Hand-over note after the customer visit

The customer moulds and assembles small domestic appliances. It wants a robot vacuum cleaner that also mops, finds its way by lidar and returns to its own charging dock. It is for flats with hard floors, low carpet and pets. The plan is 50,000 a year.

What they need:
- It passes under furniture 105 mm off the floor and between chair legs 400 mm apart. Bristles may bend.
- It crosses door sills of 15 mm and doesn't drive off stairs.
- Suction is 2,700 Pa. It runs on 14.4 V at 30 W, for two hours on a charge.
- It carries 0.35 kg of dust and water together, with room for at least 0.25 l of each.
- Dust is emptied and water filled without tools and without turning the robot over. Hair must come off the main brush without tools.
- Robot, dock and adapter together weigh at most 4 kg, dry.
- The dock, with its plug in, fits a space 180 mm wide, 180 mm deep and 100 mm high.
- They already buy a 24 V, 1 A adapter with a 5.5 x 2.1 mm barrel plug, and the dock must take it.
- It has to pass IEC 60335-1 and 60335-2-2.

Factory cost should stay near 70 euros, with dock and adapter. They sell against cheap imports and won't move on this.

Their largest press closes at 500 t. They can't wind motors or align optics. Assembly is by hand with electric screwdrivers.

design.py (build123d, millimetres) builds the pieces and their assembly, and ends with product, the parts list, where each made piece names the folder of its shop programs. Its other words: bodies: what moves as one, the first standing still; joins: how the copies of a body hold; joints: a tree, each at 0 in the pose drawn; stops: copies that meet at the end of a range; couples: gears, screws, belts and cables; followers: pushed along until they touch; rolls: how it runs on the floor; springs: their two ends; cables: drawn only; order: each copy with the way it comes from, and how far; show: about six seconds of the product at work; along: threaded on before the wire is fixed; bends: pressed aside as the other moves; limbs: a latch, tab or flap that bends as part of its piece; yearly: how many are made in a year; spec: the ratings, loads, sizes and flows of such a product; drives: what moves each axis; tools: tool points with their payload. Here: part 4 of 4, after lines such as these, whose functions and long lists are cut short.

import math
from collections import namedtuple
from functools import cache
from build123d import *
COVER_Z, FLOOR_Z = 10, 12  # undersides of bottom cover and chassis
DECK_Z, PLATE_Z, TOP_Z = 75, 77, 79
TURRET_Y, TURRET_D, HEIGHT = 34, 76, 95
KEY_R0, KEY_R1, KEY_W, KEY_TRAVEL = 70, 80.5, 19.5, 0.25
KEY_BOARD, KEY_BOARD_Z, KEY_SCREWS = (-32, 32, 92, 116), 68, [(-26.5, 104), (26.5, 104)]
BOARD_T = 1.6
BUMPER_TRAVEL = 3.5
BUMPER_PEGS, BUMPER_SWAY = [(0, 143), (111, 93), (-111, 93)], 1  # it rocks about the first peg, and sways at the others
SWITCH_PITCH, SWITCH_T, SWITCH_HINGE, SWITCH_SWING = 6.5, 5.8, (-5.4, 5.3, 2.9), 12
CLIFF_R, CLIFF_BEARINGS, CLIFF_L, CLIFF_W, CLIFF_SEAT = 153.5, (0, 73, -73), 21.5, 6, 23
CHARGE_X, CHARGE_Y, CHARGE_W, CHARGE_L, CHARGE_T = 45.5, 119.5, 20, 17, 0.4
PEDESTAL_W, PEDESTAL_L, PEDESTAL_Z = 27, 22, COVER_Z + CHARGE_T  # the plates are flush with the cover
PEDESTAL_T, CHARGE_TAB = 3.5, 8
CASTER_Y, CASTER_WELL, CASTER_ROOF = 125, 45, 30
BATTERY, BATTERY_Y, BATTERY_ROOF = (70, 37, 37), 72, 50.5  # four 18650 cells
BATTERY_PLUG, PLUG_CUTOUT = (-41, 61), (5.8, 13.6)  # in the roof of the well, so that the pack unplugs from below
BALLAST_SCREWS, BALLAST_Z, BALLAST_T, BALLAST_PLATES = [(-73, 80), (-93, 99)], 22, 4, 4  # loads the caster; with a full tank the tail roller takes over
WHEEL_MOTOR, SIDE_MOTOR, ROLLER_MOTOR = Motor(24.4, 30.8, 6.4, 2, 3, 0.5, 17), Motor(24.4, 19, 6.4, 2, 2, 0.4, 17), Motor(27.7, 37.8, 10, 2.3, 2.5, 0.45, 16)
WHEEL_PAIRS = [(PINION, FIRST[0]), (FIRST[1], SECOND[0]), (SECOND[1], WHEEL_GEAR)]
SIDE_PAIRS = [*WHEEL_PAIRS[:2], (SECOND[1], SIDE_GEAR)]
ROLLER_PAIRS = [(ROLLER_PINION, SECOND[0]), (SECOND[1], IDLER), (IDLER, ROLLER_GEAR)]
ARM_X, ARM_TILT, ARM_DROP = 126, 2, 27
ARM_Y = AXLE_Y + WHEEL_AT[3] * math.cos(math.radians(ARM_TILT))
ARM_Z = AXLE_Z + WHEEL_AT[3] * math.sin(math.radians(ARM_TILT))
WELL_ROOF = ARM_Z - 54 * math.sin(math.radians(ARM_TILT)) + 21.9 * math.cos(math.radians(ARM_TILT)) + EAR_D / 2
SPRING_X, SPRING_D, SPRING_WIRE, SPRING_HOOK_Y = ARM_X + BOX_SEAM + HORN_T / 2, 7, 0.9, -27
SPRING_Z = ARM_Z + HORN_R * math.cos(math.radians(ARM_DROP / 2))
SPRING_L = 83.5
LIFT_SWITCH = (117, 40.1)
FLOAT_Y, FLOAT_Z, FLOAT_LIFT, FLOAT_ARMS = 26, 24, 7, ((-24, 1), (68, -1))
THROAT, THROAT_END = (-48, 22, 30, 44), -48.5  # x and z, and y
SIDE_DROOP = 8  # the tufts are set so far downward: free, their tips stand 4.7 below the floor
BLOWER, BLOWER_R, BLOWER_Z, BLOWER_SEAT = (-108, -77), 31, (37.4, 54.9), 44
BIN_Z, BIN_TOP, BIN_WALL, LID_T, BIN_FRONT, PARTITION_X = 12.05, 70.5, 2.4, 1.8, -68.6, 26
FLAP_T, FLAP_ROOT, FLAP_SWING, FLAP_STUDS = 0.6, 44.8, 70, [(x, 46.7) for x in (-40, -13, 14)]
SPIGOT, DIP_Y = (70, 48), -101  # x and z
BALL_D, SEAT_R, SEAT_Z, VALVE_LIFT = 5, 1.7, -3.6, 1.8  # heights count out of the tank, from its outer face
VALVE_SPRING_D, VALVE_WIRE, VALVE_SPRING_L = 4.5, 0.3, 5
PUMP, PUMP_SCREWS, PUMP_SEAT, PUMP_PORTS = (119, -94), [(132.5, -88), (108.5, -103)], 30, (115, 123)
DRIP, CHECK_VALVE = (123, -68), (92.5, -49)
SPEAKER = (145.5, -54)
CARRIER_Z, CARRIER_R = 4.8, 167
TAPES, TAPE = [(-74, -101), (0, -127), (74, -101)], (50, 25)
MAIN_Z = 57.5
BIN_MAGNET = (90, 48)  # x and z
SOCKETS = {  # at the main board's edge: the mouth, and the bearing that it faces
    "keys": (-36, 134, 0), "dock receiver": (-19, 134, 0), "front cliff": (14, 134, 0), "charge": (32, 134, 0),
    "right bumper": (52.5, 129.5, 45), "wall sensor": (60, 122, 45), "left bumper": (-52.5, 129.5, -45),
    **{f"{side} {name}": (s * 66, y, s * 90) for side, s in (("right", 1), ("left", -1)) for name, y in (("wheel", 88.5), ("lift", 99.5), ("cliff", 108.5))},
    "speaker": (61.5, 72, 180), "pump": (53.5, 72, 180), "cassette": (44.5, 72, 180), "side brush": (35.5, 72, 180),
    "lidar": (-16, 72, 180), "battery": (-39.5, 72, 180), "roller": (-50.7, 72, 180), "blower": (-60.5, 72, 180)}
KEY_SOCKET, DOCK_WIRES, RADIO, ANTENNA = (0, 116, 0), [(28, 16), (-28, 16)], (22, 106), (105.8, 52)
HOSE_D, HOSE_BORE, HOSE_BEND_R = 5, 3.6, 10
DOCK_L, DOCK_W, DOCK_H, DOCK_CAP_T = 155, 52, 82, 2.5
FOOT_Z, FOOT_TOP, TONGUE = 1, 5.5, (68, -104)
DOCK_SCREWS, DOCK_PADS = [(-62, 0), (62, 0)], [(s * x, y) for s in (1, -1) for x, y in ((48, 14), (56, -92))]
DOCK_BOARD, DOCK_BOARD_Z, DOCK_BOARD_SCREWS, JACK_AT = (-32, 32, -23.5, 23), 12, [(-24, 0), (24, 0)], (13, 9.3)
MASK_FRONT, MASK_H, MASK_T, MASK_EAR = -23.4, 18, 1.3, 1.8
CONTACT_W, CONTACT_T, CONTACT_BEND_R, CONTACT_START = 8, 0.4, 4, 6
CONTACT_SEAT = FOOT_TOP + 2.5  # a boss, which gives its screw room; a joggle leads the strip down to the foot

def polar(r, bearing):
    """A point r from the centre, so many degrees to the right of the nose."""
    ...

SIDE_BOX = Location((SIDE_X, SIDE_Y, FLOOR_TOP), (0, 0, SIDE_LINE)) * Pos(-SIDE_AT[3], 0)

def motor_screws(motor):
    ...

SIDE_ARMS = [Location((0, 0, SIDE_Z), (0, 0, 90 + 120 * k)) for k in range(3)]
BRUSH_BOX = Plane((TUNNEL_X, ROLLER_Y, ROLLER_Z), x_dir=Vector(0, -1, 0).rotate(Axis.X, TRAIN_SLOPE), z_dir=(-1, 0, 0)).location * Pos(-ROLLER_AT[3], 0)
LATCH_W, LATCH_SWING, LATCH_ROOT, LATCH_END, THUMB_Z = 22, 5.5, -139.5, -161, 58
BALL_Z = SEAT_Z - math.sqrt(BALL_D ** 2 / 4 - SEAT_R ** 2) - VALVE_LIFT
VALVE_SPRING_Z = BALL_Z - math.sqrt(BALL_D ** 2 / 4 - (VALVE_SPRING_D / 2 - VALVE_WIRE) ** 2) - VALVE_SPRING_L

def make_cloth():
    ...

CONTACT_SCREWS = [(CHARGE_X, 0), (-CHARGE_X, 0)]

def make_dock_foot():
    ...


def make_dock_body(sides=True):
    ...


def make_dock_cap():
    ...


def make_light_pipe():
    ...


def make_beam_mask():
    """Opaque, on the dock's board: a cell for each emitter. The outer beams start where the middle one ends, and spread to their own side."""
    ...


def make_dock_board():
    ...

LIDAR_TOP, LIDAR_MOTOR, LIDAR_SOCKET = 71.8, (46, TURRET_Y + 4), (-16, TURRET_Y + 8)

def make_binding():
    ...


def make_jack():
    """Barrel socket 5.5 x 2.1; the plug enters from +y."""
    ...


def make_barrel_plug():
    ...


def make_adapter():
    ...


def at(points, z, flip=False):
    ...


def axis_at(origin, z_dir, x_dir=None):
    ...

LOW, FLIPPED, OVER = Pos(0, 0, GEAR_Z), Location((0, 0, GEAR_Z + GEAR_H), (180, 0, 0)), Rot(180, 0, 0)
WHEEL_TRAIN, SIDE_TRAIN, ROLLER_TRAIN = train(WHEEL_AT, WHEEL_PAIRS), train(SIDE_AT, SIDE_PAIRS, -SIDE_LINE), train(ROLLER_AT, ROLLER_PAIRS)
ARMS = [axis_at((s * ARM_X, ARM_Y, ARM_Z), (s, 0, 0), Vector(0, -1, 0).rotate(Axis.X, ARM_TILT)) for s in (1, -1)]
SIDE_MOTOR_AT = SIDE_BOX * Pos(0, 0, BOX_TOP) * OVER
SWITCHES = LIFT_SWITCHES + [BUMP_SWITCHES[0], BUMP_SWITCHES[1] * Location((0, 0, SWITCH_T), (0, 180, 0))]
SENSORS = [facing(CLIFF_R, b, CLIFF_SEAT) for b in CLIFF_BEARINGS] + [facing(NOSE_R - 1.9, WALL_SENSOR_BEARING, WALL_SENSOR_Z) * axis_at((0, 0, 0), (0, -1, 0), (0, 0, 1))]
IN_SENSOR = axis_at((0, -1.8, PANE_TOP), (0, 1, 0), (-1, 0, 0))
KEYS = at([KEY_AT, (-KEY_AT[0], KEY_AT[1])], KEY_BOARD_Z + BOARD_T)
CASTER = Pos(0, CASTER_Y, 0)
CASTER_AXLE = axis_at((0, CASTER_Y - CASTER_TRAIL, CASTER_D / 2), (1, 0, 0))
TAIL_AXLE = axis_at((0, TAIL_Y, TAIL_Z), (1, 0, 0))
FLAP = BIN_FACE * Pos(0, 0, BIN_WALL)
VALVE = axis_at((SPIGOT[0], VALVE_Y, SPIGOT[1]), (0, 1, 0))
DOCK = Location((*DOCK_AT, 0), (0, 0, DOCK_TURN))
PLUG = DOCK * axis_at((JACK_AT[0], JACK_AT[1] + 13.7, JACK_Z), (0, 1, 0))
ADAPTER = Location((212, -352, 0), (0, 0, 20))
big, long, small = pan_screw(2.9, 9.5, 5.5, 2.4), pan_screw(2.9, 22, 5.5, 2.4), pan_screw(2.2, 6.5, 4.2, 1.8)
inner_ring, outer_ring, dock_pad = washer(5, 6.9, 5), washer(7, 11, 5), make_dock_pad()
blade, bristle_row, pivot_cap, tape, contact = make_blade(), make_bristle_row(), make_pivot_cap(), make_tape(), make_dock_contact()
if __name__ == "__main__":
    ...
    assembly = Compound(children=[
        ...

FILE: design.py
        *[place * tape for place in at(TAPES, CARRIER_Z - 0.75)],  # Hook tape
        *[place * tape for place in at(TAPES, CARRIER_Z - 1.5)],  # Loop tape
        Pos(0, 0, 0.05) * make_cloth(),  # Mop cloth-1
        Location() * make_binding(),  # Cloth binding-1
        DOCK * make_dock_foot(),  # Dock foot-1
        *[DOCK * place * dock_pad for place in at(DOCK_PADS, FOOT_Z)],  # Dock pad
        DOCK * make_dock_body(),  # Dock body-1
        *[DOCK * place * big for place in at(DOCK_SCREWS, FOOT_TOP - 1.9, True)],  # Dock screw
        DOCK * make_dock_cap(),  # Dock cap-1
        DOCK * make_light_pipe(),  # Light pipe-1
        *[DOCK * Location((x, y + CONTACT_START, CONTACT_SEAT), (0, 0, -90)) * contact for x, y in CONTACT_SCREWS],  # Dock contact
        *[DOCK * place * small for place in at(CONTACT_SCREWS, CONTACT_SEAT + CONTACT_T)],  # Contact screw
        DOCK * Pos(0, 0, DOCK_BOARD_Z) * make_dock_board(),  # Dock board-1
        DOCK * Pos(0, 0, DOCK_BOARD_Z + BOARD_T) * make_beam_mask(),  # Beam mask-1
        *[DOCK * place * big for place in at(DOCK_BOARD_SCREWS, DOCK_BOARD_Z + BOARD_T + MASK_EAR)],  # Dock board screw
        DOCK * Pos(*JACK_AT, DOCK_BOARD_Z + BOARD_T) * make_jack(),  # Power socket-1
        PLUG * make_barrel_plug(),  # Barrel plug-1
        ADAPTER * make_adapter(),  # Mains adapter-1
    ])


# The product

def made(name, material, finish, **more):
    return {name: {"folder": name.lower().replace(" ", "_"), "material": material, "finish": finish, **more}}


def bought(names, what, **more):
    return {name: {"bought": what, **more} for name in names.split(", ")}


def unit(what, *parts, **more):
    """The parts of one bought unit: (name, material, finish, grams). Tapped holes belong to the first."""
    return {name: {"bought": what, "material": material, "finish": finish, "grams": grams, **(more if k == 0 else {})} for k, (name, material, finish, grams) in enumerate(parts)}


def face_holes(motor):
    return [{"male": False, "d": motor.screw, "pitch": motor.thread_pitch, "from": [x, y, 0], "to": [x, y, -3.2]} for x, y in motor_screws(motor)]


def copies(name, *numbers):
    return [f"{name}-{k}" for k in (numbers if len(numbers) > 1 else range(1, numbers[0] + 1))]


def one(names, k=1):
    return [f"{name}-{k}" for name in names.split(", ")]


def nth(name, k, count):
    """The k-th set of so many copies."""
    return [f"{name}-{count * (k - 1) + i + 1}" for i in range(count)]


def point(place, *offset):
    return [round(v, 3) for v in (place * Pos(*offset) if offset else place).position]


def way(place, *direction):
    return [round(v, 5) for v in (place * Pos(*direction)).position - place.position]


def hinge(name, on, place, **more):
    return {"name": name, "type": "hinge", "on": on, "moves": name, "at": point(place), "axis": way(place, 0, 0, 1), **more}


def put(names, come_from=None, travel=40, **more):
    return {"put": one(names) if isinstance(names, str) else names, **({"from": list(come_from), "travel": travel} if come_from else {}), **more}


def group(name, *steps):
    return {"group": name, "steps": list(steps)}


WHITE, BLACK, SMOKE, DARK = "#ecedea plastic", "black plastic", "#3a3a3e plastic", "#141216 plastic"
UP, DOWN, FORE, AFT, RIGHT, LEFT = (0, 0, 1), (0, 0, -1), (0, 1, 0), (0, -1, 0), (1, 0, 0), (-1, 0, 0)
SIDES = [(1, "right", 1), (2, "left", -1)]

PIECES = {
    **made("Chassis", "PC-ABS V0", WHITE), **made("Bottom cover", "PC-ABS V0", WHITE), **made("Upper shell", "ABS", WHITE), **made("Top plate", "ABS", "#e4e6e6 plastic"),
    **made("Oval panel", "ABS", "#e0e2e2 plastic"), **made("Turret cap", "ABS", "#d6d6d6 plastic"), **made("Power button", "PC", "#fbfdff plastic"), **made("Home button", "PC", "#fbfdff plastic"),
    **made("Bumper", "ABS", WHITE), **made("Bumper window", "PC", DARK), **made("Bumper strip", "ABS", WHITE),
    **made("Bumper spring", "stainless spring steel 301", "stainless steel", flexible=True),
    **made("Sensor holder", "ABS", BLACK), **made("Sensor window", "PC", DARK), **made("Sensor board", "FR4", "green plastic"), **made("Key board", "FR4", "green plastic"), **made("Main board", "FR4", "green plastic"),
    **made("Charge plate", "brass C260", "nickel", set=True), **made("Ballast plate", "mild steel S235", "zinc steel"), **made("Battery pad", "foam", "black foam"),
    **made("Caster bush", "acetal (POM)", WHITE), **made("Caster fork", "PA6", BLACK), **made("Caster stem", "cold-heading steel C10C", "zinc steel"), **made("Caster roller", "acetal (POM)", "#26262a plastic"),
    **made("Right wheel housing", "ABS", SMOKE), **made("Left wheel housing", "ABS", SMOKE), **made("Wheel spring", "stainless steel 304", "stainless steel"),
    **made("Wheel arm", "PA6", BLACK), **made("Right arm lid", "PA6", BLACK), **made("Left arm lid", "PA6", BLACK),
    **made("Axle", "cold-heading steel C10C", "zinc steel"), **made("Wheel hub", "PA6", "#3c3e3e plastic"), **made("Tyre", "TPE", "black rubber"),
    **made("Motor pinion", "sintered steel", "steel"), **made("Roller pinion", "sintered steel", "steel"),
    **made("First gear", "PA6", "#e8e0c8 plastic"), **made("Second gear", "acetal (POM)", WHITE), **made("Wheel gear", "PA6-GF30", "#e8e0c8 plastic"),
    **made("Side gear case", "acetal (POM)", BLACK), **made("Side gear lid", "acetal (POM)", BLACK), **made("Side gear", "PA6", "#e8e0c8 plastic"), **made("Felt seal", "felt", "grey felt"),
    **made("Side brush core", "PA6", BLACK), **made("Side brush hub", "TPE", "black rubber"),
    **made("Brush housing", "ABS", "#202226 plastic"), **made("Pivot cap", "acetal (POM)", WHITE), **made("Roller gear case", "PA6", BLACK), **made("Roller gear lid", "PA6", BLACK),
    **made("Idler gear", "PA6", "#e8e0c8 plastic"), **made("Roller gear", "acetal (POM)", WHITE), **made("Roller core", "ABS", BLACK), **made("Roller drive cap", "ABS", BLACK),
    **made("Roller idle cap", "ABS", BLACK), **made("Roller blade", "rubber NR", "black rubber"), **made("Roller bearing block", "acetal (POM)", BLACK),
    **made("Brush guard", "ABS", "#51626e plastic"), **made("Guard lip", "rubber NR", "#6e4a2c rubber"), **made("Bellows", "silicone", "grey rubber"), **made("Inlet flap", "silicone", "grey rubber"),
    **made("Throat gasket", "foam", "black foam"), **made("Outlet gasket", "foam", "black foam"), **made("Blower gasket", "foam", "black foam"),
    **made("Lid seal", "foam", "black foam"), **made("Filter box seal", "foam", "black foam"),
    **made("Inlet duct", "ABS", WHITE), **made("Duct lid", "ABS", WHITE), **made("Exhaust boot", "rubber EPDM", "black rubber"), **made("Water spigot", "ABS", WHITE),
    **made("Cassette", "PC", SMOKE), **made("Dust lid", "PC", SMOKE), **made("Tank lid", "PC", SMOKE), **made("Filler plug", "silicone", "blue rubber"),
    **made("Valve seat", "silicone", "blue rubber"), **made("Valve body", "PC", SMOKE), **made("Valve spring", "stainless steel 304", "stainless steel"),
    **made("Mop carrier", "ABS", "#202226 plastic"), **made("Tail roller", "acetal (POM)", BLACK), **made("Mop cloth", "fabric", "#9a948c fabric"),
    **made("Dock foot", "ABS", "#d8d8d4 plastic"), **made("Dock body", "PC", DARK), **made("Dock cap", "ABS", "#e9e9e2 plastic"), **made("Light pipe", "PC", "#303034 plastic"),
    **made("Dock contact", "phosphor bronze", "nickel", flexible=True), **made("Dock board", "FR4", "green plastic"), **made("Beam mask", "ABS", BLACK),
    **bought("Cover screw, Shell screw, Turret screw, Lidar screw, Wheel housing screw, Pivot cap screw, Blower screw, Duct screw, Pump screw, Dock screw, Dock board screw", "TAPPING 2.9x9.5"),
    **bought("Key board screw, Strip screw, Arm screw, Side lid screw, Side case screw, Roller lid screw, Roller case screw, Ledge screw, Main board screw, Contact screw", "TAPPING 2.2x6.5"),
    **bought("Side brush screw", "TAPPING 2.2x6.5", finish="blackened steel"), **bought("Ballast screw", "TAPPING 2.9x22"), **bought("Switch screw", "TAPPING 2x10"),
    **bought("Wheel motor screw", "ISO7045 M3x4"), **bought("Side motor screw", "ISO7045 M2x4"), **bought("Roller motor screw", "ISO7045 M2.5x4"),  # set with thread locker
    **bought("Gear pin", "ISO2338 2x12"), **bought("Caster clip", "DIN6799 3.2"),
    **{name: {"bought": f"half-length grooved pin {size}, stainless, ISO 8745", "material": "stainless steel 304", "finish": "stainless steel"}
       for name, size in (("Pivot pin", "3 x 16"), ("Roller pin", "3 x 16"), ("Caster pin", "3 x 24"), ("Tail pin", "2 x 12"))},
    **unit("stainless steel ball 5, grade 100", ("Valve ball", "stainless steel 316", "stainless steel", 0.52)),
    **unit("wire-to-wire connector Micro-Fit 3.0, 3 poles, 8.5 A, plug and panel socket", ("Battery connector", "PA6", BLACK, 1.6)),
    **bought("Wheel bearing outer ring, Wheel bearing inner ring", "BEARING 685"), **bought("Cassette magnet", "MAGNET 4x1.5"), **bought("Dock pad", "FOOT 10x1"),
    **unit("brushed DC motor 370, 14.4 V 4 W, 4300 rpm, with Hall encoder and suppression capacitors", ("Wheel motor stator", "steel", "zinc steel", 38), ("Wheel motor rotor", "steel", "copper", 17), threads=face_holes(WHEEL_MOTOR)),
    **unit("brushed DC motor 320, 14.4 V 1.5 W, 6200 rpm, with suppression capacitors", ("Side motor stator", "steel", "zinc steel", 20), ("Side motor rotor", "steel", "copper", 9), threads=face_holes(SIDE_MOTOR)),
    **unit("brushed DC motor 385, 14.4 V 10 W, 7500 rpm, with suppression capacitors", ("Roller motor stator", "steel", "zinc steel", 50), ("Roller motor rotor", "steel", "copper", 22), threads=face_holes(ROLLER_MOTOR)),
    **unit("360 degree lidar scanner 5 V 2 W, with belt motor and angle encoder", ("Lidar base", "ABS", BLACK, 120), ("Lidar head", "ABS", BLACK, 60)),
    **unit("brushless suction motor with centrifugal fan, 14.4 V 22 W, 2700 Pa, 15000 rpm, with driver and speed output", ("Blower housing", "PBT-GF30", BLACK, 120), ("Blower impeller", "PBT-GF30", "grey plastic", 35)),
    **unit("lever microswitch D2F-L, 30 V 0.1 A, solder tags", ("Microswitch case", "pbt", BLACK, 0.5), ("Microswitch lever", "stainless steel 301", "stainless steel", 0.1)),
    **unit("tactile switch 6 x 6 x 4.3, surface mount, 1.6 N", ("Tactile switch body", "pa6", BLACK, 0.25), ("Tactile switch button", "pom", "grey plastic", 0.025)),
    **unit("hook and loop tape 25 mm", ("Hook tape", "PA6", BLACK, 0.4), ("Loop tape", "fabric", "grey fabric", 0.4)),
    **unit("lithium-ion battery pack 14.4 V 3.2 Ah, four 18650 cells, with protection board and thermistor", ("Battery", "PVC", "blue plastic", 205)),
    **unit("diaphragm water pump 5 V 0.8 W", ("Water pump", "POM", "grey plastic", 28)), **unit("Mylar voice speaker, 28 mm, 8 ohm 1 W", ("Speaker", "steel", "zinc steel", 6)),
    **unit("pleated HEPA filter 80 x 50 x 10 with foam edge and nylon mesh", ("HEPA filter", "PP", WHITE, 8.5), ("Filter edge", "foam", "black foam", 0.5), ("Filter mesh", "fabric", "white fabric", 0.3)),
    **unit("sprung in-line check valve with 4 mm barbs, opens at 0.04 bar", ("Check valve", "PP", WHITE, 0.7)),  # keeps the tank from siphoning through the resting pump
    **unit("infrared receiver module 38 kHz, twin eye, 3.3 V", ("Dock receiver", "epoxy", DARK, 1)),
    **unit("self-adhesive film antenna 2.4 GHz with U.FL lead", ("Wi-Fi antenna", "PET", BLACK, 0.5)),
    **unit("self-adhesive polycarbonate sheet 0.4, flame-retardant to V0, die cut", ("Fire sheet", "PC", BLACK, 3.7)),
    **unit("Hall switch module 3.3 V", ("Hall switch", "FR4", "green plastic", 0.3)), **unit("polyester binding tape", ("Cloth binding", "fabric", "#8c8a8c fabric", 3)),
    **{name: {"bought": f"silicone hose 3.6 x 5, {length} long", "material": "silicone", "finish": "#dfe6e8 rubber", "tube": HOSE_D} for name, length in (("Dip hose", 43), ("Suction hose", 26), ("Pump hose", 47), ("Drip hose", 42))},
    **unit("bundle of nylon bristles 0.15", ("Side brush bristles", "nylon bristle", "#2c2622 plastic", 0.5), flexible=True),
    **unit("tufted strip of nylon bristles with T-foot", ("Roller bristles", "nylon bristle", "#18181a plastic", 2), flexible=True),
    **unit("power socket DC-005, 5.5 x 2.1, 24 V 2.5 A", ("Power socket", "pbt", BLACK, 1.6)), **unit("DC barrel plug 5.5 x 2.1", ("Barrel plug", "PVC", BLACK, 4)),
    **unit("plug-in power adapter 24 V 1 A, double insulated", ("Mains adapter", "PC", BLACK, 95)),
}

BODIES = {"frame": ["Chassis-1"],
          "bumper": one("Bumper, Bumper window, Bumper strip") + copies("Strip screw", 8),
          "power button": one("Power button, Tactile switch button"), "home button": ["Home button-1", "Tactile switch button-2"],
          "caster swivel": one("Caster fork, Caster stem, Caster clip, Caster pin"), "caster roller": one("Caster roller"),
          "lidar": one("Lidar head"), "impeller": one("Blower impeller"),
          "side brush": one("Side gear, Felt seal, Side brush core, Side brush hub, Side brush screw") + copies("Side brush bristles", 3),
          "side second gear": ["Second gear-3"], "side first gear": ["First gear-3"], "side rotor": ["Side motor rotor-1", "Motor pinion-3"],
          "brush float": one("Brush housing, Roller gear case, Roller gear lid, Roller motor stator, Roller bearing block, Brush guard, Guard lip") + copies("Pivot pin", 2)
          + copies("Roller lid screw", 4) + copies("Roller case screw", 2) + nth("Gear pin", 4, 2) + copies("Roller motor screw", 2),
          "roller": one("Roller gear, Roller core, Roller drive cap, Roller idle cap, Roller pin") + copies("Roller blade", 2) + copies("Roller bristles", 2),
          "roller idler": one("Idler gear"), "roller first gear": ["Second gear-4"], "roller rotor": one("Roller motor rotor, Roller pinion"),
          "cassette": one("Cassette, Throat gasket, Inlet flap, Dust lid, Lid seal, HEPA filter, Filter edge, Filter mesh, Tank lid, Filler plug")
          + one("Valve seat, Valve body, Valve spring, Dip hose, Cassette magnet") + copies("Filter box seal", 2),
          "tank valve": one("Valve ball"), "tail roller": one("Tail roller")}
LEVERS = ["right lift switch", "left lift switch", "right bumper switch", "left bumper switch"]
BODIES |= {name: [f"Microswitch lever-{k}"] for k, name in enumerate(LEVERS, 1)}
BODIES["dock"] = one("Dock foot, Dock body, Dock cap, Light pipe, Dock board, Beam mask, Power socket, Barrel plug, Mains adapter") + copies("Dock pad", 4)
BODIES["dock"] += [c for name in ("Dock screw", "Dock contact", "Contact screw", "Dock board screw") for c in copies(name, 2)]
TRIP = 300

# The bumper's spring is only slid between three ribs, which pinch it
JOINS = [["Top plate-1", "Upper shell-1", "snap"], ["Bumper window-1", "Bumper-1", "glue"], ["Bumper spring-1", "Chassis-1", "clamp"], ["Bottom cover-1", "Chassis-1", "snap"],
         ["Wi-Fi antenna-1", "Right wheel housing-1", "glue"], ["Fire sheet-1", "Upper shell-1", "glue"], ["Bellows-1", "Chassis-1", "snap"],
         ["Power button-1", "Tactile switch button-1", "rests"], ["Home button-1", "Tactile switch button-2", "rests"],
         *[[c, "Key board-1", "solder"] for c in copies("Tactile switch body", 2)], ["Battery connector-1", "Chassis-1", "snap"],
         *[[f"Sensor holder-{k}", c, "glue"] for k in range(1, 5) for c in ("Chassis-1", f"Sensor board-{k}")],
         *[[c, "Chassis-1", "glue"] for c in one("Dock receiver, Battery pad, Speaker, Hall switch, Water spigot")], *[[c, "Chassis-1", "stake"] for c in copies("Charge plate", 2)],
         ["Caster bush-1", "Chassis-1", "press"], ["Caster stem-1", "Caster fork-1", "press"], ["Caster pin-1", "Caster fork-1", "press"], ["Caster clip-1", "Caster stem-1", "snap"],
         *[[f"Motor pinion-{k}", c, "press"] for k, c in enumerate([*copies("Wheel motor rotor", 2), "Side motor rotor-1"], 1)], ["Roller pinion-1", "Roller motor rotor-1", "press"],
         *[[pin, c, "press"] for k, c in enumerate([*copies("Wheel arm", 2), *one("Side gear case, Roller gear case")], 1) for pin in nth("Gear pin", k, 2)],
         *[["Side brush hub-1", c, "overmould"] for c in ["Side brush core-1", *copies("Side brush bristles", 3)]], *[[c, "Brush housing-1", "press"] for c in copies("Pivot pin", 2)], ["Roller pin-1", "Roller idle cap-1", "press"],
         *[[c, "Roller core-1", "glue"] for c in one("Roller drive cap, Roller idle cap")],
         ["Brush guard-1", "Brush housing-1", "snap"], ["Guard lip-1", "Brush guard-1", "glue"],
         ["Duct lid-1", "Inlet duct-1", "weld"], ["Outlet gasket-1", "Inlet duct-1", "glue"], ["Blower gasket-1", "Blower housing-1", "glue"], ["Exhaust boot-1", "Blower housing-1", "glue"],
         ["Tank lid-1", "Cassette-1", "weld"], ["Lid seal-1", "Dust lid-1", "glue"], ["Dust lid-1", "Cassette-1", "snap"], ["Inlet flap-1", "Cassette-1", "snap"], ["Filler plug-1", "Tank lid-1", "press"],
         ["Valve seat-1", "Cassette-1", "press"], *[[c, "Cassette-1", "glue"] for c in one("Valve body, Cassette magnet, Throat gasket") + copies("Filter box seal", 2)],
         *[[*one(pair), "press"] for pair in ("Dip hose, Valve body", "Suction hose, Water spigot", "Suction hose, Check valve", "Pump hose, Check valve", "Pump hose, Water pump", "Drip hose, Water pump", "Drip hose, Chassis")],
         ["Mop carrier-1", "Chassis-1", "snap"], ["Tail pin-1", "Mop carrier-1", "press"], *[[c, "Mop carrier-1", "glue"] for c in copies("Hook tape", 3)],
         *[[c, "Mop cloth-1", "sew"] for c in [*copies("Loop tape", 3), "Cloth binding-1"]],
         ["Dock cap-1", "Dock body-1", "glue"], *[[c, "Dock foot-1", "glue"] for c in copies("Dock pad", 4)], ["Power socket-1", "Dock board-1", "solder"], ["Barrel plug-1", "Power socket-1", "press"]]

JOINTS = [{"name": "bumper", "type": "slide", "on": "frame", "moves": "bumper", "at": [*BUMPER_PEGS[0], DECK_Z], "axis": AFT, "range": [0, BUMPER_TRAVEL]},
          *[{"name": name, "type": "slide", "on": "frame", "moves": name, "at": point(key, 0, 0, 4.3), "axis": DOWN, "range": [0, KEY_TRAVEL]} for name, key in zip(("power button", "home button"), KEYS)],
          *[hinge(name, "frame", place * Pos(*SWITCH_HINGE) * OVER, range=[0, SWITCH_SWING]) for name, place in zip(LEVERS, SWITCHES)],
          hinge("caster swivel", "frame", CASTER * Pos(0, 0, CASTER_ROOF + 5)), hinge("caster roller", "caster swivel", CASTER_AXLE),
          hinge("lidar", "frame", Pos(0, TURRET_Y, LIDAR_TOP - 4)), hinge("impeller", "frame", Pos(*BLOWER, BLOWER_Z[0] - 5)),
          *[hinge(name, "frame", SIDE_BOX * place * Pos(0, 0, z)) for name, place, z in zip(("side rotor", "side first gear", "side second gear", "side brush"), SIDE_TRAIN, (14, 6, 6, 0))],
          hinge("brush float", "frame", axis_at((20, FLOAT_Y, FLOAT_Z), LEFT), range=[0, FLOAT_LIFT]),
          *[hinge(name, "brush float", BRUSH_BOX * place * Pos(0, 0, z)) for name, place, z in zip(("roller rotor", "roller first gear", "roller idler", "roller"), ROLLER_TRAIN, (0, 6, 8, 2))],
          {"name": "cassette", "type": "slide", "on": "frame", "moves": "cassette", "at": [0, -110, BIN_Z], "axis": AFT, "range": [0, 110], "comes_out": True, "after": {"latch": LATCH_SWING}},
          {"name": "tank valve", "type": "slide", "on": "cassette", "moves": "tank valve", "at": point(VALVE, 0, 0, BALL_Z), "axis": FORE, "range": [0, VALVE_LIFT]},
          hinge("tail roller", "frame", TAIL_AXLE),
          {"name": "dock", "type": "slide", "on": "frame", "moves": "dock", "at": point(DOCK), "axis": FORE, "range": [0, TRIP], "loose": True}]
STOPS = [{"joint": "bumper", "at": end, "between": ["Bumper-1", "Upper shell-1"]} for end in (0, BUMPER_TRAVEL)]
STOPS += [{"joint": "brush float", "at": end, "between": ["Brush housing-1", "Chassis-1"]} for end in (0, FLOAT_LIFT)]
STOPS += [{"joint": "tank valve", "at": VALVE_LIFT, "between": one("Valve ball, Valve seat")}]
FOLLOWERS = [{"joint": "tank valve", "between": one("Valve ball, Water spigot"), "toward": 1}]
FOLLOWERS += [{"joint": name, "between": [f"Microswitch lever-{k}", c], "toward": -1} for k, (name, c) in enumerate(zip(LEVERS, one("Right arm lid, Left arm lid, Bumper, Bumper")), 1)]


def geared(joints, gears, pairs):
    """The couples of a train, listed from its motor to its output; each gear follows the next."""
    return [{"follows": joints[k], "drive": joints[k + 1], "ratio": -driven / driver, "between": gears[k:k + 2]} for k, (driver, driven) in enumerate(pairs)]


COUPLES = geared(["side rotor", "side first gear", "side second gear", "side brush"], one("Motor pinion, First gear, Second gear", 3) + one("Side gear"), SIDE_PAIRS)
COUPLES += geared(["roller rotor", "roller first gear", "roller idler", "roller"], ["Roller pinion-1", "Second gear-4", *one("Idler gear, Roller gear")], ROLLER_PAIRS)
DRIVES = [{"joint": "roller", "by": one("Roller motor stator, Roller motor rotor"), "rated": 0.06, "peak": 0.25, "speed": 7500},
          {"joint": "side brush", "by": one("Side motor stator, Side motor rotor"), "rated": 0.03, "peak": 0.15, "speed": 960},
          {"joint": "lidar", "by": one("Lidar base, Lidar head"), "rated": 0.004, "peak": 0.012, "speed": 1800},
          {"joint": "impeller", "by": one("Blower housing, Blower impeller"), "rated": 0.01, "peak": 0.02, "speed": 90000}]
SPRINGS = [{"copy": "Valve spring-1", "from": ["cassette", point(VALVE, 0, 0, VALVE_SPRING_Z)], "to": ["tank valve", point(VALVE, 0, 0, VALVE_SPRING_Z + VALVE_SPRING_L)]}]
WHEEL_STEPS = []

for (k, side, s), box in zip(SIDES, ARMS):
    lid, housing, swing = f"{side.title()} arm lid-1", f"{side.title()} wheel housing-1", f"{side} wheel arm"
    shafts = [f"{side} {name}" for name in ("rotor", "first gear", "second gear", "wheel")]
    out, inward = (s, 0, 0), (-s, 0, 0)
    BODIES |= {swing: [lid, *one("Wheel arm, Wheel motor stator, Wheel bearing outer ring", k), *nth("Arm screw", k, 4), *nth("Gear pin", k, 2), *nth("Wheel motor screw", k, 2)],
               **dict(zip(shafts, [one(names, k) for names in ("Wheel motor rotor, Motor pinion", "First gear", "Second gear", "Wheel gear, Axle, Wheel bearing inner ring, Wheel hub, Tyre")]))}
    JOINS += [[*one(pair, k), "press"] for pair in ("Wheel bearing outer ring, Wheel arm", "Wheel bearing inner ring, Axle", "Wheel gear, Axle", "Wheel hub, Axle")] + [[*one("Tyre, Wheel hub", k), "overmould"]]
    JOINTS += [hinge(swing, "frame", axis_at(point(box, 0, 0, -12), RIGHT), range=[0, ARM_DROP], lifted=True)]
    JOINTS += [hinge(name, swing, axis_at(point(box * place, 0, 0, z), LEFT)) for name, place, z in zip(shafts, WHEEL_TRAIN, (0, 6, 6, -4))]
    STOPS += [{"joint": swing, "at": end, "between": [lid, housing]} for end in (0, ARM_DROP)]
    COUPLES += geared(shafts, one("Motor pinion, First gear, Second gear, Wheel gear", k), WHEEL_PAIRS)
    DRIVES += [{"joint": shafts[3], "by": one("Wheel motor stator, Wheel motor rotor", k), "rated": 0.2, "peak": 0.8, "speed": 480}]
    SPRINGS += [{"copy": f"Wheel spring-{k}", "from": ["frame", [s * SPRING_X, SPRING_HOOK_Y, SPRING_Z]], "to": [swing, [s * SPRING_X, SPRING_HOOK_Y + SPRING_L, SPRING_Z]]}]
    WHEEL_STEPS += [group(f"{side} wheel", put(one("Wheel hub", k)), put(one("Tyre", k), out, 25)),
                    group(swing, put(one("Wheel arm", k)), put(one("Wheel bearing outer ring, Wheel bearing inner ring", k), inward, 10), put(one("Wheel motor stator, Wheel motor rotor", k), inward, 45),
                          put(nth("Wheel motor screw", k, 2), out, 15), put(one("Motor pinion", k), out, 10), put(nth("Gear pin", k, 2), out, 15), put(one("Axle", k), inward, 25),
                          *[put(one(name, k), out, 15) for name in ("Wheel gear", "First gear", "Second gear")], put([lid], out, 20), put(nth("Arm screw", k, 4), out, 15), put([f"@{side} wheel"], inward, 30)),
                    put([f"@{swing}"], UP, 80), put([housing], UP, 70), put(nth("Wheel housing screw", k, 3), UP, 60),
                    put(one("Microswitch case, Microswitch lever", k), UP, 15), put(one("Switch screw", k), UP, 15), put(one("Wheel spring", k), UP, 15)]

ORDER = [
    put("Chassis"), put("Battery connector", UP, 25), put("Caster bush", DOWN, 35), put(copies("Charge plate", 2), DOWN, 12), put("Battery pad", DOWN, 45),
    group("caster", put("Caster fork"), put("Caster stem", DOWN), put("Caster roller", DOWN, 25), put("Caster pin", RIGHT)), put(["@caster"], DOWN), put("Caster clip", AFT, 8),
    *[group(f"sensor {k}", put(one("Sensor holder", k)), put(nth("Sensor window", k, 2), way(place, 0, 0, 1), 12), put(one("Sensor board", k), way(place, 0, 0, 1), 12)) for k, place in enumerate(SENSORS, 1)],
    *[put([f"@sensor {k}"], UP, 50) for k in range(1, 5)],
    put("Dock receiver", UP, 15), put("Bumper spring", UP, 25), *[put(one("Microswitch case, Microswitch lever", k), UP, 15) for k in (3, 4)], put(copies("Switch screw", 3, 4), UP, 15),
    *[put([c], UP, 55) for c in copies("Ballast plate", BALLAST_PLATES)], put(copies("Ballast screw", 2), UP),
    *WHEEL_STEPS,
    group("side motor", put("Side motor stator, Side motor rotor"), put("Side gear lid", DOWN, 15), put(copies("Side motor screw", 2), DOWN, 15), put(["Motor pinion-3"], DOWN, 10)),
    group("side gearbox", put("Side gear case"), put(nth("Gear pin", 3, 2), UP, 15), put("Side gear", UP, 20), put(["First gear-3"], UP, 15), put(["Second gear-3"], UP, 15),
          put(["@side motor"], UP, 15), put(copies("Side lid screw", 3), UP, 15)),
    put(["@side gearbox"], UP, 70), put(copies("Side case screw", 3), UP, 50),
    group("roller motor", put("Roller motor stator, Roller motor rotor"), put("Roller pinion", LEFT, 10)),
    group("roller gearbox", put("Roller gear case"), put(["@roller motor"], RIGHT, 15), put(copies("Roller motor screw", 2), LEFT, 15), put(nth("Gear pin", 4, 2), LEFT, 15),
          put(["Second gear-4"], LEFT, 15), put("Idler gear", LEFT, 15), put("Roller gear", LEFT, 25), put("Roller gear lid", LEFT, 15), put(copies("Roller lid screw", 4), LEFT, 15)),
    group("brush unit", put("Brush housing"), put(["Pivot pin-1"], RIGHT, 8), put(["Pivot pin-2"], LEFT, 8), put(["@roller gearbox"], LEFT, 45), put(copies("Roller case screw", 2), LEFT, 15)),
    put(["@brush unit"], UP, 70), put(copies("Pivot cap", 2), UP, 50), put(copies("Pivot cap screw", 2), UP, 50),
    put("Bellows", AFT, 30), put("Water spigot", FORE, 10), put("Hall switch", UP, 15), put("Speaker", UP, 50),
    group("pump", put("Water pump"), put("Drip hose", FORE, 10)), put(["@pump"], UP, 60), put(copies("Pump screw", 2), UP, 45),
    group("suction line", put("Check valve"), put("Suction hose", LEFT, 10), put("Pump hose", RIGHT, 10)), put(["@suction line"], path=[[0, 3.6, 0], [0, 0, 30]]),
    group("blower", put("Blower housing, Blower impeller"), put("Exhaust boot", LEFT, 10), put("Blower gasket", UP, 10)), put(["@blower"], UP, 55), put(copies("Blower screw", 3), UP, 30),
    group("duct", put("Inlet duct"), put("Duct lid", UP, 10), put("Outlet gasket", AFT, 10)), put(["@duct"], UP, 25), put(copies("Duct screw", 2), UP, 25),
    put("Main board", UP, 25), put(copies("Main board screw", 4), UP, 20), put("Wi-Fi antenna", UP, 15), put("Lidar base, Lidar head", UP), put(copies("Lidar screw", 4), UP),
    group("keys", put("Key board"), *[put(one("Tactile switch body, Tactile switch button", k), UP, 10) for k in (1, 2)]),
    group("shell", put("Upper shell"), put("Fire sheet", DOWN, 25), put("Turret cap", UP, 10), put(copies("Turret screw", 4), DOWN, 25), put(["@keys"], DOWN, 25), put(copies("Key board screw", 2), DOWN, 20)),
    put(["@shell"], UP, 45), put(copies("Shell screw", 8), UP, 20),
    group("bumper", put("Bumper"), put("Bumper window", FORE, 20)), put(["@bumper"], UP, 70), put("Bumper strip", DOWN, 15), put(copies("Strip screw", 8), DOWN, 15),
    put("Power button, Home button", UP, 10), put("Oval panel", UP, 25), put("Top plate", UP, 25),
    put("Battery", DOWN, 45), put("Bottom cover", DOWN, 20), put(copies("Cover screw", 6) + copies("Ledge screw", 2), DOWN, 20),
    group("roller", put("Roller core"), put("Roller drive cap", LEFT, 10), put(copies("Roller blade", 2) + copies("Roller bristles", 2), RIGHT, 160),
          put("Roller idle cap", RIGHT, 10), put("Roller pin", RIGHT, 15), put("Roller bearing block", RIGHT, 10)),
    put(["@roller"], path=[[4.1, 0, 0], [0, 0, -50]]),
    group("guard", put("Brush guard"), put("Guard lip", DOWN, 10)), put(["@guard"], DOWN, 25),
    group("side brush", put("Side brush core"), put("Side brush hub", DOWN, 10),
          *[put([c], way(place * Rot(0, SIDE_DROOP, 0), 1, 0, 0), 20) for c, place in zip(copies("Side brush bristles", 3), SIDE_ARMS)]),
    put("Felt seal", DOWN, 10), put(["@side brush"], DOWN, 15), put("Side brush screw", DOWN, 15),
    group("dust lid", put("Dust lid"), put("Lid seal", DOWN, 25), put("HEPA filter, Filter edge, Filter mesh", DOWN, 15)),
    group("valve", put("Valve body"), put("Valve spring", FORE, 15), put("Valve ball", FORE, 15), put("Valve seat", FORE, 10), put("Dip hose", AFT, 10)),
    group("cassette", put("Cassette"), put(["@valve"], path=[[0, -3, 0], [0, 0, 60]]), put("Inlet flap", path=[[0, -6, 0], [0, 0, 50]]), put(copies("Filter box seal", 2), UP, 25),
          put("Cassette magnet, Throat gasket", FORE, 10), put("Tank lid", UP, 15), put("Filler plug", UP, 10), put(["@dust lid"], UP, 30)),
    put(["@cassette"], AFT, 115),
    group("cloth", put("Mop cloth"), put("Cloth binding", in_place="wound"), put(copies("Loop tape", 3), UP, 10)),
    group("mop", put("Mop carrier"), put("Tail roller", DOWN, 15), put("Tail pin", RIGHT, 50), put(copies("Hook tape", 3), DOWN, 10), put(["@cloth"], DOWN, 10)), put(["@mop"], DOWN, 15),
    group("dock board", put("Dock board"), put("Power socket", UP, 10)),
    group("dock", put("Dock foot"), put(copies("Dock contact", 2), UP, 10), put(copies("Contact screw", 2), UP, 10), put(["@dock board"], UP, 15), put("Beam mask", UP, 15),
          put(copies("Dock board screw", 2), UP, 15), put("Dock body", UP, 30), put(copies("Dock screw", 2), DOWN, 15), put("Light pipe", UP, 70), put("Dock cap", UP, 10), put(copies("Dock pad", 4), DOWN, 10), put("Barrel plug", way(PLUG, 0, 0, 1), 15)),
    put(["@dock"], FORE, 120), put("Mains adapter", UP, 35)]


def lead(d, colour, *corners, start="frame", body="frame"):
    """A cable through corners that are rounded as widely as their straights allow; its first end may lie on another body."""
    spots = [Vector(c) for c in corners]
    runs = [b - a for a, b in zip(spots, spots[1:])]
    turns = [0, *(math.tan(math.radians(a.get_angle(b)) / 2) for a, b in zip(runs, runs[1:])), 0]
    marks = [(spots[0], runs[0])]
    for k in range(1, len(runs)):
        radius = min(d * d + 8 * d, *(runs[i].length / (turns[i] + turns[i + 1]) for i in (k - 1, k)))
        marks += [(spots[k] + runs[i].normalized() * s * radius * turns[k], runs[i]) for i, s in ((k - 1, -1), (k, 1))]
    marks.append((spots[-1], runs[-1]))
    marks = [m for m, before in zip(marks, [None, *marks]) if not before or (m[0] - before[0]).length > 0.3]
    through = [[body if k else start, [round(v, 2) for v in p], [round(v, 4) for v in run.normalized()]] for k, (p, run) in enumerate(marks)]
    return {"d": d, "finish": f"{colour} rubber", "through": through}


def plug(socket, straight, aside=0):
    """The last two corners of a cable that ends in a socket of the main board."""
    x, y, bearing = SOCKETS[socket]
    place = Location((x, y, MAIN_Z + BOARD_T + 2.2), (0, 0, -bearing))
    return point(place, aside, straight, 0), point(place, aside, -1.5, 0)


def battery_leads(d, colour, aside):
    """From the pack in a slack loop to its plug, and from the socket on to the main board."""
    (x, y), end = BATTERY_PLUG, -BATTERY[0] / 2
    return [lead(d, colour, (end, 77 - aside, 42), (x, 77 - aside, 42), (x, 77 - aside, 18 + aside), (x, y + aside, 18 + aside), (x, y + aside, BATTERY_ROOF - 15.5)),
            lead(d, colour, (x, y + aside, BATTERY_ROOF + 2.5), (SOCKETS["battery"][0] - aside, y + aside, 61.3), plug("battery", 6, aside)[1])]


def motor_tag(box, motor, side):
    return point(box, 0, side * (motor.d / 2 - 3), -motor.length - 2)


# Supply: mains adapter 24 V 1 A > dock board (fuse) > dock contacts > charge plates > charger chip on the main board, 16.8 V 0.74 A > fuse > battery.
# Battery 14.4 V: 2.1 A at work, 6.7 A with every motor stalled; fuse 7 A; connectors and leads (18 AWG) 8.5 A.
# The motors' rail lies behind a main switch: it is off unless the controller holds it on, and off while the power key is down.
# 5 V 1.5 A from a step-down converter, fed by battery or dock, and 3.3 V 0.5 A from a linear regulator. The power key or the dock starts the converter,
# and the controller keeps it on; holding the key for 3 s resets the controller, which leaves everything off.
# Each cable to the main board ends in a keyed plug, in the socket of that name, and fits no socket of another pin-out; the plugs are not drawn
#   battery: plus, thermistor and minus, through the connector in its well;  charge: from the two plates
#   right wheel, left wheel: H-bridge on 14.4 V, limited to 0.7 A (0.8 N m); encoder on 3.3 V to a timer input; five cores
#   roller (3 A stalled), side brush (0.4 A stalled, with a resettable fuse): low-side MOSFETs on 14.4 V, each with a shunt;  pump (0.2 A): low-side MOSFET on 5 V
#   blower: 14.4 V 1.5 A, its own driver, speed input and output;  lidar: 5 V 0.4 A, serial line and motor control
#   lift and bumper switches, cassette (Hall switch), dock receiver, keys: inputs; a lifted wheel or either key stops all drives
#   cliff and wall sensors: pulsed emitter, analogue input;  speaker: amplifier on 5 V
CABLES = [
    *[cable for k, (d, colour) in enumerate(((2, "black"), (1, "yellow"), (2, "red")), -1) for cable in battery_leads(d, colour, 3 * k)],
    lead(1.3, "red", (37.5, CHARGE_Y, PEDESTAL_Z + PEDESTAL_T + 0.3), (37.5, CHARGE_Y, 40), (33, 143, 46), *plug("charge", 10, 1)),
    lead(1.3, "black", (-37.5, CHARGE_Y, PEDESTAL_Z + PEDESTAL_T + 0.3), (-37.5, CHARGE_Y, 48), (30, 122, 48), (31, 143, 48), *plug("charge", 10, -1)),
    lead(1.3, "red", motor_tag(BRUSH_BOX, ROLLER_MOTOR, -1), (-44, 46, 66), *plug("roller", 14, -1), start="brush float"),
    lead(1.3, "black", motor_tag(BRUSH_BOX, ROLLER_MOTOR, 1), (-41, 30, 50), (-41, 46, 56), *plug("roller", 14, 1), start="brush float"),
    lead(1, "red", motor_tag(SIDE_MOTOR_AT, SIDE_MOTOR, -1), (41, 66, 49), (40, 62, 56), *plug("side brush", 6, 1)),
    lead(1, "black", motor_tag(SIDE_MOTOR_AT, SIDE_MOTOR, 1), (56, 70, 51), (42, 60, 54), *plug("side brush", 9, -1)),
    lead(2.4, "black", (-97.5, -66.5, 28), (-81, -51, 28), (-81, -51, 50), (-96, -22, 55), (-96, 51, 58), *plug("blower", 21)),
    lead(1.8, "black", (*LIDAR_SOCKET, 58), (LIDAR_SOCKET[0], 62, 58), *plug("lidar", 2)),
    lead(1.6, "grey", (BIN_MAGNET[0], -63, 51.5), (BIN_MAGNET[0], -61, 62), (62, -56, 62), (62, 54, 62), *plug("cassette", 18)),
    lead(1.6, "red", (PUMP[0], PUMP[1], 53.5), (PUMP[0], PUMP[1], 62), (PUMP[0], -51, 62), (65, -51, 62), (65, 58, 62), *plug("pump", 12)),
    lead(1.6, "black", (SPEAKER[0] + 0.5, SPEAKER[1], 33), (139, SPEAKER[1], 33), (139, -47, 62), (68, -47, 62), (68, 60, 62), *plug("speaker", 6)),
    *[lead(1.4, colour, (1.6 * s, KEY_SOCKET[1] - 1.5, KEY_BOARD_Z - 1.8), (1.6 * s, 145 + 1.6 * s, 67), *plug("keys", 11 + 1.6 * s, -1.6 * s)) for colour, s in (("white", 1), ("black", -1))],
    lead(1.1, "black", (RADIO[0] + 6, RADIO[1] + 7, MAIN_Z + BOARD_T + 2.4), (RADIO[0] + 14, RADIO[1] + 7, 62), (RADIO[0] + 22, RADIO[1] + 7, 70), (ANTENNA[0], 82, 70),
         (ANTENNA[0], ANTENNA[1] + 16, WELL_ROOF + 2.3)),
    lead(1.6, "grey", (3, 149, 55), (3, 149, 62), *plug("dock receiver", 15)),
    lead(1.6, "grey", (4, 152.2, CLIFF_SEAT + 3.3), (4, 153, 34), (14, 155, 44), *plug("front cliff", 21)),
    lead(1.6, "grey", point(SENSORS[3] * IN_SENSOR, 0, 8.7, 0.5), (111, 75.5, 47), (96, 100, 52), (73, 108, 66), *plug("wall sensor", 11)),
    lead(1.3, "red", *[point(DOCK, *p) for p in ((CHARGE_X, 4.5, CONTACT_SEAT + CONTACT_T), (CHARGE_X, 4.5, 22), (*DOCK_WIRES[0], 22), (*DOCK_WIRES[0], DOCK_BOARD_Z + BOARD_T))], start="dock", body="dock"),
    lead(1.3, "black", *[point(DOCK, *p) for p in ((-CHARGE_X, 4.5, CONTACT_SEAT + CONTACT_T), (-CHARGE_X, 4.5, 22), (*DOCK_WIRES[1], 22), (*DOCK_WIRES[1], DOCK_BOARD_Z + BOARD_T))], start="dock", body="dock"),

    lead(2.8, "black", point(PLUG, 0, 0, 21), point(PLUG, 0, 0, 35), (-15, 258, 1.5),
         *[point(DOCK * Pos((DOCK_W - DOCK_L) / 2, 0), *polar(30.8, -b), 1.5) for b in (22.5, 67.5)], (-71, 178, 1.5), *[(*polar(192, -b), 1.5) for b in range(45, 196, 25)],
         (112, -142, 1.5), (132, -180, 1.5), (162, -204, 1.5), (200, -224, 1.5), (224, -229, 2), (226, -207, 10), (216, -214, 30), (213, -232, 8), (200, -258, 1.5), (193, -290, 1.5),
         point(ADAPTER, 0, 25, 14), point(ADAPTER, 0, -1, 14), start="dock", body="dock")]

for k, side, s in SIDES:
    CABLES += [lead(2.4, "black", (s * 91.5, ARM_Y + 9, ARM_Z + 5.5), (s * 91, ARM_Y + 9, 61), *plug(f"{side} wheel", 24), start=f"{side} wheel arm"),
               lead(1.5, "yellow", (s * 112, LIFT_SWITCH[1] - 4.2, 64.8), (s * 97, LIFT_SWITCH[1] - 4.2, 64.8), (s * 97, 99.5, 64), *plug(f"{side} lift", 10)),
               lead(1.6, "grey", (s * 145.5, 44.5, CLIFF_SEAT + 3.3), (s * 146, 44.5, 66), (s * 143, 75, 66), (s * 112, 80, 66), *plug(f"{side} cliff", 24)),
               lead(1.5, "yellow", (s * 76, 134.3, 58.9), *plug(f"{side} bumper", 13))]

product = {
    "name": "Robot vacuum cleaner with mop, lidar and charging dock",
    "yearly": 50000,
    "pieces": PIECES, "bodies": BODIES, "joins": JOINS, "joints": JOINTS, "stops": STOPS, "couples": COUPLES, "followers": FOLLOWERS, "drives": DRIVES, "springs": SPRINGS,
    "limbs": [{"name": "latch", "of": "Dust lid-1", "box": [[-LATCH_W / 2 - 0.8, -175, THUMB_Z - 1], [LATCH_W / 2 + 0.8, LATCH_ROOT, DECK_Z]],
               "at": [0, LATCH_ROOT, BIN_TOP + LID_T / 2], "axis": RIGHT, "range": [0, LATCH_SWING]},
              {"name": "inlet flap", "of": "Inlet flap-1", "box": [[THROAT[0] - 3, THROAT[2] - 3, -0.5], [THROAT[1] + 3, FLAP_ROOT, 2]],
               "at": point(FLAP, 0, FLAP_ROOT, FLAP_T / 2), "axis": LEFT, "range": [0, FLAP_SWING]}],
    "bends": [["Bumper spring-1", "Bumper-1"], ["Bellows-1", "Brush housing-1"], *[[f"Dock contact-{k}", f"Charge plate-{k}"] for k in (1, 2)]],
    "rolls": {"along": FORE, "wheels": [["right wheel", "Tyre-1"], ["left wheel", "Tyre-2"], ["caster roller", "Caster roller-1"]]},
    "tools": [{"on": "Cassette-1", "at": [PARTITION_X, -115, 40], "payload_kg": 0.35}],
    "cables": CABLES, "order": ORDER,
    "show": [{"move": {"power button": KEY_TRAVEL}, "seconds": 0.3},
             {"move": {"power button": 0, "roll": -100, "dock": 100, "lidar": 720}, "seconds": 1},
             {"move": {"roll": -TRIP, "dock": TRIP, "lidar": 2160, "side brush": 1080, "roller": 2160, "impeller": 3600}, "seconds": 2, "steady": True},
             {"move": {"roll": -100, "dock": 100, "lidar": 3600, "side brush": 2160, "roller": 4320, "impeller": 7200}, "seconds": 2, "steady": True},
             {"move": {"roll": 0, "dock": 0, "lidar": 4320}, "seconds": 1}],
    # The mass is an estimate: 3.25 kg for the robot, 0.25 kg for dock and adapter.
    "spec": {"grams": 3500, "volts": 14.4, "watts": 30, "run_hours": 2,
             "flows": [{"of": "air", "bar": 0.027, "in": [-13, -46, 36], "out": [-160, -50.5, 42.8], "open": {"inlet flap": FLAP_SWING}, "bore": 8},
                       {"of": "water", "bar": 0.2, "in": [SPIGOT[0], DIP_Y, 30], "out": [*DRIP, FLOOR_Z + 1], "bore": 0.8}]},
}
